# Straight hose adapter, 24/40 cone to GL14 hose barb

**Who and why**
- Chemistry labs lead inert gas into flasks, condensers and traps, or draw vacuum from them, through soft hose.
- Hoses get stuck on their fittings. Pulling them off breaks glass and cuts hands.

**What it must do**
- Let the hose be disconnected by hand, without pulling it off its barb or twisting it.
- Let a worn hose end be replaced without scrapping the rest.
- Let the user see liquid carried towards the hose, and drain it back to the flask.
- Come apart for washing without tools.

**Fits**
- 24/40 ground socket (ASTM E676): 24 mm wide end, 40 mm long, taper 1:10. Customers use their own joint clips.
- GL14 caps and septa (DIN 168): 14 x 2.5 mm, right hand, one start.
- Soft hose of 7 to 8 mm bore, with a hose clamp if wanted.

**Targets**
- Height: 125 mm at most, to fit under hood shelving.
- Mass: 35 g at most, so that a small flask does not tip.
- Clear passage: 3.5 mm or more throughout.
- Pressure: full vacuum to 0.2 bar over, with a joint clip.
- Hose: goes on with 50 N at most; stays on under a 50 N pull with the fitting held.
- Screw connection: finger-tight seal; survives 0.8 N m from a heavy hand.

**Environment**
- -20 to 200 °C; oven drying at 120 °C; autoclave at 121 °C.
- Nitrogen, argon, water, ethanol.

**Business**
- 2,000 a year.
- Works cost: 15 euros at most, tooling included.
- Processes and suppliers are open.

The designer's answer:

## What pulls, pushes and twists

The wide end of the cone has an area of π/4 × 24² = 452 mm².

- **Vacuum:** 0.1 N/mm² × 452 = 45 N, which draws the cone into its socket.
- **Overpressure:** 0.02 N/mm² × 452 = 9.0 N, which pushes it out. Taper friction is too uncertain to rely on, so the cone needs a shoulder for the clip.
- **Hose:** up to 50 N going on and 50 N in a pull.
- **Heavy hand:** 0.8 N m on the screw connection.
- **Heat:** 200 °C matters most at the seal, where soft materials creep under load.

## Getting the hose off without pulling on the glass

| Choice | Options | Decision |
|---|---|---|
| Hose end | Barb fused to the glass | Loses: a stuck hose is pulled against glass, and a broken barb scraps the adapter |
| | Barb in one piece with the cap | Loses: the hose turns 2.7 times with the cap |
| | Loose barb clamped by a cap nut | **Chosen:** the cap can turn while the barb stays still |
| Seal | PTFE foot straight on the glass rim | Loses: nothing springs back when the PTFE creeps |
| | Ring sealing inside the neck bore | Loses: needs a closely sized glass bore |
| | Flat rubber washer on the rim | **Chosen:** needs only a flat rim |
| Body | Polypropylene | Loses: melts near 165 °C |
| | Borosilicate glass | **Chosen:** clear, and stands the heat |
| Hose sizes | Stepped tail with a second size | Loses: some 18 mm more makes about 131 mm, over the 125 mm limit |
| | One barb size at a time | **Chosen:** 112.75 mm overall |

Everything shares one axis, so condensate runs straight back down.

## A glass body that can be held, clipped and drained

The ground cone grows from 20 to 24 mm over 40 mm, above a 1 mm fire-polished tip. It then steps in by 0.7 mm a side and narrows to a 22 mm body, which gives the clip a shoulder and lets the grinding wheel run out.

A hemispherical shoulder leads to a 12 mm neck. The body wall is 2.2 mm. Vacuum puts about 0.1 × 11 / 2.2 = 0.5 MPa of hoop compression in it, so handling and glassworking set the wall, not pressure.

The neck bore is 8.5 mm at the rim and widens to 9 mm below the fused seam, so no ledge there holds liquid. The thinnest wall is (12 − 9) / 2 = 1.5 mm. Under 0.8 N m its shear stress is 800 × 6 / 1,392 = 3.4 MPa.

## A seal that survives its own creep

The washer is 11 x 6 x 3 mm and closes by 0.75 mm, or 25%. That takes 0.75 / 2.5 = 0.3 turn, or 108 degrees, once the cap bears on the barb's flange. The closing force is estimated at 125 N for 0.4 N m.

When hot, the PTFE foot may creep 0.2 mm and the rubber may set 0.13 mm. That leaves 0.75 − 0.33 = 0.42 mm, or 14% squeeze. A 1.5 mm washer at the same 25% starts with only 0.375 mm, and the foot's creep alone takes over half of it. These are estimates to be tested.

Fluoroelastomer covers the temperature range. EPDM likes steam but not 200 °C, and silicone lets too much air through for inert work.

If its whole volume spreads outward from the 6.2 mm spigot, the washer reaches √(6.2² + 85 × 3 / 2.25) = 12.3 mm. The cap surrounds nearly all of it with a smooth 12.4 mm socket, clear of the thread.

## The barb: easy on, hard off

Crests of 9 mm stretch an 8 mm hose by an eighth and a 7 mm hose by 29%. The 6.2 mm tip enters either. Ramps of about 20 degrees lead the hose on, and back flanks of about 46 degrees resist a pull. With the hose pushed right down, 8.5 mm of plain shank above the cap takes a clamp.

The bore is 4 mm. At the rounded roots, 6.66 mm across, the section is π/4 × (6.66² − 4²) = 22.3 mm², so 50 N gives 2.2 MPa.

Below the 12 mm flange, a spigot carries the washer. An 8 mm bead keeps the washer on and centres it in the neck with 0.25 mm a side.

PTFE takes the heat and chemicals. The barb's volume is about 1.32 cm³, so stainless steel would add 1.32 × (8.0 − 2.2) = 7.7 g and bring the adapter to 35.7 g, over the limit.

## The cap: a nut with a smooth room at the top

The 17 mm height holds, from the bottom, a 2 mm lead-in, 8.2 mm of thread, a 0.8 mm cone, the 4 mm socket and a 2 mm ledge. The 9.3 mm hole passes the 9 mm barb with 0.15 mm a side.

Closed, 6.85 mm of thread engages, or 2.7 turns. The cap thread has 1.35 mm of travel left, so the washer takes the load before anything else lands. The lead angle is atan(2.5 / (π × 13.15)) = 3.5 degrees, shallow enough for friction to hold the cap.

The ledge bears on a ring from 9.5 to 11.8 mm, or 38.5 mm². At 125 N that is 3.2 MPa on the PTFE.

## Made 2,000 at a time

| Piece | Material | Process | What it asks of the shape |
|---|---|---|---|
| Glass body | Borosilicate glass 3.3 | Glass lathe, anneal, wet-grind the cone | Even walls, blended corners, a cone that stands proud, a thread that runs out smoothly |
| Seal washer | FKM rubber | Die-cut from 3 mm sheet | Flat ring, even thickness |
| Hose barb | PTFE | Turned from rod in one set-up | Stock drill size, flanks a slim insert can reach, rounded roots |
| Screw cap | PPS-GF40 | Injection moulding, one cavity, unscrewing core | 0.75 degree draft, flutes along the pull, a socket narrower than the 12.5 mm thread crests |

The cost aim decides the cap's process. Turning a thread and milling 24 flutes costs machine time on every cap, while one mould serves for years. It also favours a die-cut washer over one that needs its own mould.

PPS replaces the cheaper cap plastics because polypropylene melts and PBT degrades in steam. Apart from the neck's sleeve, which is still to be chosen, no finished parts are bought, only glass tube, PTFE rod, rubber sheet and moulding compound.

## Putting it together

1. Gauge the cone and thread, check the glass for strain, wash it and fit its sleeve.
2. Stretch the washer over the bead into its groove.
3. Set the barb on the rim with its spigot in the bore.
4. Lower the cap over the barb and screw it finger-tight.
5. Leak-test, slacken the cap and pack.

## Check against the brief

| Target | Verdict |
|---|---|
| 24/40 and GL14 fits | Met by the nominal sizes, 24 mm at 1:10 over 40 mm and 14 x 2.5 mm; gauge each glass |
| Hose disconnected by hand, no twist | Disconnecting met: barb and cap lift off together. No twist to be tested: nothing keys the barb to the glass, so its PTFE flange must slip under the turning cap |
| Replaceable hose end, no tools | Met: the cap unscrews by hand, the 9 mm barb slides out of its 9.3 mm hole once the hose is off, and the washer stretches off the bead |
| Visible liquid, drains back | Met: clear body, no upward pocket inside |
| Height 125 mm | Met: 112.75 mm |
| Mass 35 g | Met: 28 g as drawn, which leaves 7 g for the sleeve |
| Passage 3.5 mm | Met: 4 mm at the narrowest |
| Hose bore 7 to 8 mm, clamp | Met for 8 mm: 9 mm crests, 8.5 mm of plain shank. Not yet for 7 or 7.5 mm, as the 50 N line shows |
| Vacuum to 0.2 bar over | To be tested, with the clip on |
| Hose on at 50 N, holds 50 N | To be tested: with an 8 mm hose pushed on 18 mm, estimates are 35 N and 50 N; the hold has no margin (if it falls short, the 9 mm crests and the cap's 9.3 mm hole must grow), and a 7 mm hose goes on harder. Missed with 7 mm hose: about 35 × 0.286 / 0.125 = 80 N, and with 7.5 mm hose: about 35 × 0.2 / 0.125 = 56 N. It needs a second, slimmer barb; its hold must be tested too, and it is one more part to stock. Its crest size has to be worked out by trial: at 8 mm, a 7 mm hose goes on with about 35 × 0.143 / 0.125 = 40 N, but a 7.5 mm hose holds only about 50 × 0.067 / 0.125 = 27 N without a clamp. By these estimates no one crest suits both: a 7 mm hose goes on with 50 N up to 7 × (1 + 0.125 × 50 / 35) = 8.25 mm, while a 7.5 mm hose holds 50 N only from 7.5 × 1.125 = 8.44 mm. Unless the trial finds more room, a third barb is needed |
| Finger-tight seal, survives 0.8 N m | To be tested |
| -20 to 200 °C, oven, autoclave | To be tested; autoclave with the cap slack |
| Gases, water, ethanol | Suitable materials; washer swelling to be tested |
| 15 euros | Not costed: every part, its tooling and the assembly must be priced before release; the moulded cap, die-cut washer and stock tube serve it, while the sleeve and slimmer barbs add to the cost |

These weak spots stay open until the changes I name are made and the buyer, who has yet to be asked, agrees to the care they ask of users:

- **Neck in bending:** the plain neck's section modulus is 116 mm³. A side load of 7 × 116 / 47 = 17 N at the upper ridge reaches 7 MPa, a common design stress for this glass. The hose must be fitted with a hand on the closed cap. Someone will hold the glass instead, so the neck and shoulder need a clear sleeve that keeps broken pieces together, proved by breaking tests after heating to 200 °C. It adds a part and a work step. This need is missed until its material and shape are worked out: it has to pass the 14 mm thread, close on the 12 mm neck and the 22 mm body, and grip both sides of a break, clear of the cap and the clip.
- **No hard stop:** only the washer's resistance and the user's feel limit tightening. If 0.8 N m damages the washer or barb, the cap needs a stop; if it damages the neck, which a stop would not spare, the neck needs a thicker wall.
- **Relaxation:** the cap should be retightened after its first heating.
- **Ketones:** acetone swells the washer, which must come off before such a rinse.
- **Unclipped joint:** a tug on the hose can pull the cone from its socket before the hose leaves the barb. The customer's clip must be on whenever a hose is, and the hose supported near the adapter, since a hard tug may still beat the clip. I have to ask the buyer what pull those clips hold.
- **Narrow washer:** its 2.5 mm web is less than its 3 mm thickness, so the cut edges need checking.

I have drawn neither the sleeve nor any slimmer barb in the model that follows, and I won't release the adapter without the sleeve and a barb for every hose from 7 to 8 mm.

design.py (build123d, millimetres) builds the pieces and their assembly, and ends with product, the parts list, where each made piece names the folder of its shop programs. Its other words: bodies: what moves as one, the first standing still; joints: a tree, each at 0 in the pose drawn; after: joints that move first; holds_by: the pair that keeps a setting, or hand, or load; stops: copies that meet at the end of a range; followers: pushed along until they touch; order: each copy with the way it comes from, and how far; show: about six seconds of the product at work; comes_out: pulls right out; yearly: how many are made in a year; spec: the ratings, loads, sizes and flows of such a product; turn: leaves its place by turning.

FILE: design.py
"""24/40 cone to GL14 hose barb adapter."""
from math import atan, degrees, radians, tan

from build123d import *


# Glass body
CONE_D, CONE_L, CONE_TAPER = 24, 40, 0.1  # standard taper 24/40, ASTM E676
TIP_H, TIP_R = 1, 0.8  # fire-polished tip below the grinding
BODY_D, BODY_WALL, BODY_BLEND = 22, 2.2, 10  # the same wall runs on through the cone
STEP_D, STEP_H, FLARE_H = 22.6, 1, 5  # step above the cone, for a joint clip
DOME_Z, DOME_BLEND = 51, 3
NECK_D, NECK_BORE = 12, 8.5
SEAM_Z, SEAM_L, SEAM_BORE = 68, 2.5, 9  # the bore is blown wider below the fused seam
THREAD_D, PITCH = 14, 2.5  # GL14 round thread, DIN 168: neck 13.8 and cap 14.2, both drawn plain at 14
GLASS_H = 84.5
THREAD_Z = 75.5  # lower end of the full thread
TAIL_Z, TAIL_BLEND = 72, 3  # the tooled thread runs out in a cone all round the neck
TAIL_W, TAIL_H, TAIL_OFFSET = 2.2, 0.3, 0.25  # its last turn dies into that cone below the cap
RIM_H, THREAD_LEAD, RIM_R = 1, 0.9, 0.3  # plain rim above the thread

# Seal washer
SEAL_D, SEAL_BORE, SEAL_T = 11, 6, 3  # 70 Shore A; thick enough to follow the foot as it creeps when hot
SQUEEZE = 0.75

# Hose barb, for soft hose of 7 to 8 bore
BARB_D, BARB_ROOT_D, BARB_TIP_D = 9, 6.5, 6.2
BARB_L, SHANK_L = 24, 10.5  # from the top of its flange
RIDGES, RIDGE_PITCH, RIDGE_BACK, RIDGE_LAND, ROOT_R = 2, 4.8, 1.2, 0.2, 0.5
BARB_BORE, BORE_CHAMFER = 4, 0.3
FOOT_D, FOOT_T, FOOT_CHAMFER, FOOT_R = 12, 2, 0.1, 0.25  # passes the crests of the cap's thread
SPIGOT_D, SPIGOT_L = 6.2, 5  # the washer is stretched on it
BEAD_D, BEAD_LEAD = 8, 1.6  # keeps the washer on, covers its underside and centres it in the neck

# Screw cap
CAP_H, CAP_D, CAP_R, DRAFT = 17, 18.4, 1, 0.75
FLANGE_D, FLANGE_T, FLANGE_R, FLANGE_BLEND = 20, 2, 0.3, 0.4
FLUTES, FLUTE_R, FLUTE_DEPTH = 24, 1.3, 0.45
LEDGE_T, LEDGE_R, CAP_HOLE = 2, 0.25, 9.3  # the ledge is flat right up to the hole
SOCKET_D, SOCKET_H, SOCKET_LEAD = 12.4, 4, 0.8  # smooth wall that backs foot and washer, inside the thread's 12.5 crests
MOUTH_D, MOUTH_H = 15, 2  # lead-in to the thread

# Worked out
CONE_TOP = TIP_H + CONE_L
CONE_SMALL_D = CONE_D - CONE_TAPER * CONE_L
THREAD_TOP = GLASS_H - RIM_H - THREAD_LEAD
SEAL_Z = GLASS_H - SQUEEZE
BARB_Z = SEAL_Z + SEAL_T
BARB_TOP = FOOT_T + BARB_L
SLOPE = tan(radians(DRAFT))
CEILING = CAP_H - LEDGE_T
SOCKET_Z = CEILING - SOCKET_H
CAP_Z = BARB_Z + FOOT_T - CEILING
ENGAGED = THREAD_TOP - CAP_Z - MOUTH_H
CAP_OFF = round(360 * ENGAGED / PITCH)
FLOAT = ENGAGED - SQUEEZE  # of the barb under the unscrewed cap
SEAL_TOUCH = round(360 * SQUEEZE / PITCH)


def corners(shape, *points):
    """The vertices of a half section nearest to the points (radius, height)."""
    return [shape.vertices().sort_by_distance(point)[0] for point in points]


def dome_meets(dome_r, tube_r):
    """Where a tube meets the shoulder's hemisphere."""
    return tube_r, DOME_Z + (dome_r**2 - tube_r**2) ** 0.5


def glass_section(stock=0):
    """Half section of the glass, with grinding stock on the cone."""
    body_r, room_r = BODY_D / 2, BODY_D / 2 - BODY_WALL
    mouth = (CONE_SMALL_D / 2 - BODY_WALL, 0)
    tip = (CONE_SMALL_D / 2 - TIP_H, 0)
    waist = [(CONE_D / 2 - BODY_WALL, CONE_TOP - STEP_H), (room_r, CONE_TOP + FLARE_H)]
    flare = [(STEP_D / 2, CONE_TOP + STEP_H), (body_r, CONE_TOP + FLARE_H)]
    shoulder, throat = dome_meets(body_r, NECK_D / 2), dome_meets(room_r, SEAM_BORE / 2)
    rim = [(NECK_D / 2, GLASS_H), (NECK_BORE / 2, GLASS_H)]
    with BuildSketch() as section:
        with BuildLine():
            Polyline(mouth, tip, (CONE_SMALL_D / 2 + stock, TIP_H), (CONE_D / 2 + stock, CONE_TOP), *flare, (body_r, DOME_Z))
            RadiusArc((body_r, DOME_Z), shoulder, -body_r)
            Polyline(shoulder, (NECK_D / 2, TAIL_Z), (THREAD_D / 2, THREAD_Z), (THREAD_D / 2, THREAD_TOP),
                     (NECK_D / 2, GLASS_H - RIM_H), *rim, (NECK_BORE / 2, SEAM_Z + SEAM_L), (SEAM_BORE / 2, SEAM_Z), throat)
            RadiusArc(throat, (room_r, DOME_Z), room_r)
            Polyline((room_r, DOME_Z), *reversed(waist), mouth)
        make_face()
        fillet(corners(section, shoulder, throat, flare[0]), DOME_BLEND)
        fillet(corners(section, *waist, flare[1]), BODY_BLEND)
        fillet(corners(section, (NECK_D / 2, TAIL_Z)), TAIL_BLEND)
        fillet(corners(section, mouth, tip), TIP_R)
        fillet(corners(section, *rim), RIM_R)
    return section.sketch


def make_glass_body():
    with BuildPart() as glass:
        with BuildSketch(Plane.XZ):
            add(glass_section())
        revolve()
        # Tail of the thread: a blended ridge that rises out of the run-out cone and sinks into it again
        run_out = degrees(atan((THREAD_D - NECK_D) / 2 / (THREAD_Z - TAIL_Z)))
        with BuildLine() as tail:
            Helix(PITCH, PITCH, NECK_D / 2, center=(-TAIL_OFFSET, 0, TAIL_Z), cone_angle=run_out)
        with BuildSketch(Plane.XZ.rotated((0, run_out, 0)).shift_origin(tail.line @ 0)):
            with BuildLine():
                feet = [(-TAIL_H, -TAIL_W / 2), (-TAIL_H, TAIL_W / 2)]
                Spline(feet[0], (0, 0), feet[1], tangents=[(0, 1), (0, 1)])
                Polyline(feet[1], (-2 * TAIL_H, 0), feet[0])
            make_face()
        sweep(path=tail.line, is_frenet=True)
    return glass.part


def barb_section():
    """Half section of the barb; its sealing face lies at height 0."""
    crest_r, root_r, bore_r = BARB_D / 2, BARB_ROOT_D / 2, BARB_BORE / 2
    crests = [FOOT_T + SHANK_L + RIDGE_PITCH * (i + 1) for i in range(RIDGES)]
    roots = [(root_r, z - RIDGE_LAND - RIDGE_BACK) for z in crests]
    ridges = [p for root, z in zip(roots, crests) for p in (root, (crest_r, z - RIDGE_LAND), (crest_r, z))]
    mouth = (bore_r, BARB_TOP)
    foot = [(FOOT_D / 2, 0), (FOOT_D / 2, FOOT_T)]
    with BuildSketch() as section:
        with BuildLine():
            Polyline((SPIGOT_D / 2, -SPIGOT_L), (BEAD_D / 2, BEAD_LEAD - SPIGOT_L), (BEAD_D / 2, -SEAL_T), (SPIGOT_D / 2, -SEAL_T),
                     (SPIGOT_D / 2, 0), *foot, (crest_r, FOOT_T), (crest_r, FOOT_T + SHANK_L), *ridges,
                     (BARB_TIP_D / 2, BARB_TOP), mouth, (bore_r, -SPIGOT_L), close=True)
        make_face()
        fillet(corners(section, *roots), ROOT_R)
        fillet(corners(section, (crest_r, FOOT_T)), FOOT_R)
        chamfer(corners(section, mouth), BORE_CHAMFER)
        chamfer(corners(section, *foot), FOOT_CHAMFER)
    return section.sketch


def make_hose_barb():
    with BuildPart() as barb:
        with BuildSketch(Plane.XZ):
            add(barb_section())
        revolve()
    return barb.part


def make_seal_washer():
    with BuildPart() as seal:
        with BuildSketch():
            Circle(SEAL_D / 2)
            Circle(SEAL_BORE / 2, mode=Mode.SUBTRACT)
        extrude(amount=SEAL_T)
    return seal.part


def cap_room():
    """The inside of the cap: mouth, thread, socket and the hole for the barb."""
    corner = (SOCKET_D / 2 - SOCKET_H * SLOPE, CEILING)
    with BuildPart() as room:
        with BuildSketch(Plane.XZ) as section:
            with BuildLine():
                Polyline((0, 0), (MOUTH_D / 2, 0), (THREAD_D / 2, MOUTH_H), (THREAD_D / 2, SOCKET_Z - SOCKET_LEAD), (SOCKET_D / 2, SOCKET_Z),
                         corner, (CAP_HOLE / 2, CEILING), (CAP_HOLE / 2, CAP_H), (0, CAP_H), close=True)
            make_face()
            fillet(corners(section, corner), LEDGE_R)
        revolve()
    return room.part


def make_screw_cap():
    with BuildPart() as cap:
        # Fluted sleeve
        with Locations((0, 0, CAP_H / 2)):
            Cone(CAP_D / 2, CAP_D / 2 - CAP_H * SLOPE, CAP_H)
        fillet(cap.edges().sort_by(Axis.Z)[-1], CAP_R)
        with PolarLocations(CAP_D / 2 - FLUTE_DEPTH + FLUTE_R, FLUTES):
            Cylinder(FLUTE_R, 3 * CAP_H, rotation=(0, -DRAFT, 0), mode=Mode.SUBTRACT)
        # Flange
        with BuildSketch(Plane.XZ) as flange:
            Polygon((0, 0), (FLANGE_D / 2, 0), (FLANGE_D / 2 - FLANGE_T * SLOPE, FLANGE_T), (0, FLANGE_T), align=None)
            fillet(corners(flange, (FLANGE_D / 2, FLANGE_T)), FLANGE_R)
        revolve()
        shelf = cap.faces().filter_by(Plane.XY).sort_by(Axis.Z)[1]
        fillet(shelf.inner_wires()[0].edges(), FLANGE_BLEND)
        add(cap_room(), mode=Mode.SUBTRACT)
    return cap.part


if __name__ == "__main__":
    assembly = Compound(children=[
        Location((0, 0, 0), (0, 0, 30)) * make_glass_body(),  # Glass body-1
        Location((0, 0, SEAL_Z)) * make_seal_washer(),  # Seal washer-1
        Location((0, 0, BARB_Z)) * make_hose_barb(),  # Hose barb-1
        Location((0, 0, CAP_Z), (0, 0, 90)) * make_screw_cap(),  # Screw cap-1
    ])

UP = [0, 0, 1]
NECK_THREAD = {"male": True, "d": THREAD_D, "pitch": PITCH, "from": [0, 0, TAIL_Z], "to": [0, 0, THREAD_TOP]}  # tooled in one with its tail
CAP_THREAD = {"male": False, "d": THREAD_D, "pitch": PITCH, "from": [0, 0, MOUTH_H], "to": [0, 0, SOCKET_Z - SOCKET_LEAD]}
ON_BODY = [BODY_D / 2, 0, DOME_Z]
ON_CAP = [CAP_D / 2 - FLUTE_DEPTH, 0, CAP_Z + CAP_H / 2]
ON_RIDGE = [BARB_D / 2, 0, BARB_Z + FOOT_T + SHANK_L + RIDGE_PITCH]
ON_RIM = ["Seal washer-1", "Glass body-1"]
CLAMPED = [ON_RIM, ["Screw cap-1", "Glass body-1"], ["Screw cap-1", "Hose barb-1"]]

product = {
    "name": "24/40 cone to GL14 hose barb adapter",
    "yearly": 2000,
    "pieces": {
        # The ground cone is frosted and the rest is clear; the piece has one finish
        "Glass body": {"folder": "glass_body", "material": "borosilicate glass 3.3", "finish": "clear", "threads": [NECK_THREAD]},
        "Seal washer": {"folder": "seal_washer", "material": "rubber FKM", "finish": "#9c2a24 rubber"},
        "Hose barb": {"folder": "hose_barb", "material": "PTFE", "finish": "#b4b0bc plastic"},
        "Screw cap": {"folder": "screw_cap", "material": "PPS-GF40", "finish": "black plastic", "threads": [CAP_THREAD]},
    },
    "bodies": {"glass": ["Glass body-1"], "cap": ["Screw cap-1"], "barb": ["Hose barb-1", "Seal washer-1"]},
    "joints": [
        # The cap ends on its seal, and the barb takes it along when it leaves the neck
        {"name": "cap", "type": "screw", "on": "glass", "moves": "cap", "at": [0, 0, CAP_Z], "axis": UP, "pitch": PITCH,
         "range": [0, CAP_OFF], "comes_out": True, "holds_by": ON_RIM},
        # Once the washer is slack the barb swivels, and floats between the rim and the ledge
        {"name": "barb", "type": "turn-slide", "on": "cap", "moves": "barb", "at": [0, 0, BARB_Z], "axis": UP,
         "range": {"slide": [-FLOAT, 0], "turn": [-180, 180]}, "after": {"cap": SEAL_TOUCH}},
    ],
    "stops": [
        {"joint": "cap", "at": 0, "between": ON_RIM},
        {"joint": "barb.slide", "at": 0, "between": ["Hose barb-1", "Screw cap-1"]},
    ],
    "followers": [{"joint": "barb.slide", "between": ON_RIM, "toward": -1}],
    "order": [
        {"put": ["Glass body-1"]},
        {"group": "barb", "steps": [{"put": ["Hose barb-1"]}, {"put": ["Seal washer-1"], "from": [0, 0, -1], "travel": 10}]},
        {"put": ["@barb"], "from": UP, "travel": 10},
        {"put": ["Screw cap-1"], "from": UP, "travel": 45},
    ],
    "show": [
        {"move": {"cap": CAP_OFF}, "seconds": 2},
        {"move": {"barb.turn": 180}, "seconds": 1},
        {"move": {"barb.turn": 0}, "seconds": 1},
        {"move": {"cap": 0}, "seconds": 2},
    ],
    "spec": {
        "size": [CONE_D, CONE_D, BARB_Z + BARB_TOP],
        "grams": 28,
        "mates": [["Glass body-1", "NS 24/40 cone"], ["Glass body-1", "GL14 neck"], ["Screw cap-1", "GL14 cap"]],
        "wetted": ["Glass body-1", "Hose barb-1", "Seal washer-1"],
        "meets": ["nitrogen", "argon", "water", "ethanol", "autoclave"],
        "range_c": [-20, 200],
        "bar": 0.2,  # with the user's joint clip on the cone; also full vacuum
        "flows": [{"of": "nitrogen", "bar": 0.2, "in": [0, 0, BARB_Z + BARB_TOP - 1], "out": [0, 0, TIP_H], "bore": 3.5}],
        "loads": [{"on": "Hose barb-1", "newtons": 50, "way": UP, "at": ON_RIDGE}, {"joint": "cap", "newton_metres": 0.8}],
        "acts": [
            {"act": "lift", "mate": "bench", "grip": "Glass body-1", "at": ON_BODY, "by": [],
             "curve": [[0, 0.3], [50, 0.3]], "source": "worked"},
            # Opening takes half of closing: the rubber has relaxed, and the thread's lead helps
            {"act": "screw cap open", "joint": "cap", "from": 0, "to": CAP_OFF, "grip": "Screw cap-1", "at": ON_CAP, "hold": "Glass body-1",
             "by": CLAMPED, "curve": [[0, 200], [SEAL_TOUCH / 2, 85], [SEAL_TOUCH, 8], [CAP_OFF, 5]], "source": "worked"},
            # The foot cannot pass the ledge, so the barb takes the cap with it
            {"act": "lift barb and cap off the neck", "mate": "GL14 neck", "grip": "Hose barb-1", "at": ON_RIDGE, "hold": "Glass body-1",
             "by": [], "curve": [[0, 0.03], [FLOAT, 0.03], [FLOAT + 0.1, 0.07], [CAP_H, 0.07]], "source": "worked"},
            {"act": "set barb and cap on the neck", "mate": "GL14 neck", "grip": "Hose barb-1", "at": ON_RIDGE, "hold": "Glass body-1",
             "by": [], "curve": [[CAP_H, -0.07], [FLOAT + 0.1, -0.07], [FLOAT, -0.03], [0, -0.03]], "source": "worked"},
            {"act": "swivel barb", "joint": "barb.turn", "from": 0, "to": 90, "grip": "Hose barb-1", "at": ON_RIDGE,
             "hold": "Glass body-1", "by": ["slack washer rubbing on the rim"], "curve": [[0, 0.2], [90, 0.2]], "source": "worked"},
            {"act": "screw cap close", "joint": "cap", "from": CAP_OFF, "to": 0, "grip": "Screw cap-1", "at": ON_CAP, "hold": "Glass body-1",
             "by": CLAMPED, "curve": [[CAP_OFF, 5], [SEAL_TOUCH, 8], [SEAL_TOUCH / 2, 165], [0, 400]], "source": "worked"},
            # One hand has the hose and the other the closed cap, so that the glass hangs free and its neck is not bent
            {"act": "hose on barb", "mate": "hose 8 mm bore", "from": 0, "to": 18, "grip": "Screw cap-1", "at": ON_CAP, "hold": "hose",
             "by": ["hose stretched over the ridges"], "curve": [[0, 0], [4, 15], [5, 10], [9, 25], [10, 19], [14, 31], [18, 35]], "source": "usual values"},
            {"act": "ground joint in", "mate": "NS 24/40 socket", "from": 0, "to": CONE_L, "grip": "Glass body-1", "at": ON_BODY,
             "by": ["taper wedging in its socket", "grease"], "curve": [[0, 0], [CONE_L - 0.5, 0], [CONE_L, 8]], "source": "usual values"},
            {"act": "ground joint out", "mate": "NS 24/40 socket", "from": CONE_L, "to": 0, "grip": "Glass body-1", "at": ON_BODY,
             "by": ["taper wedging in its socket", "grease"], "curve": [[CONE_L, 12], [CONE_L - 0.5, 0.3], [0, 0.3]], "source": "usual values"},
            {"act": "hose off barb", "mate": "hose 8 mm bore", "from": 18, "to": 0, "grip": "Screw cap-1", "at": ON_CAP, "hold": "hose",
             "by": ["hose stretched over the ridges"], "curve": [[18, 50], [14, 42], [9, 30], [4, 16], [0, 0]], "source": "usual values"},
        ],
    },
}
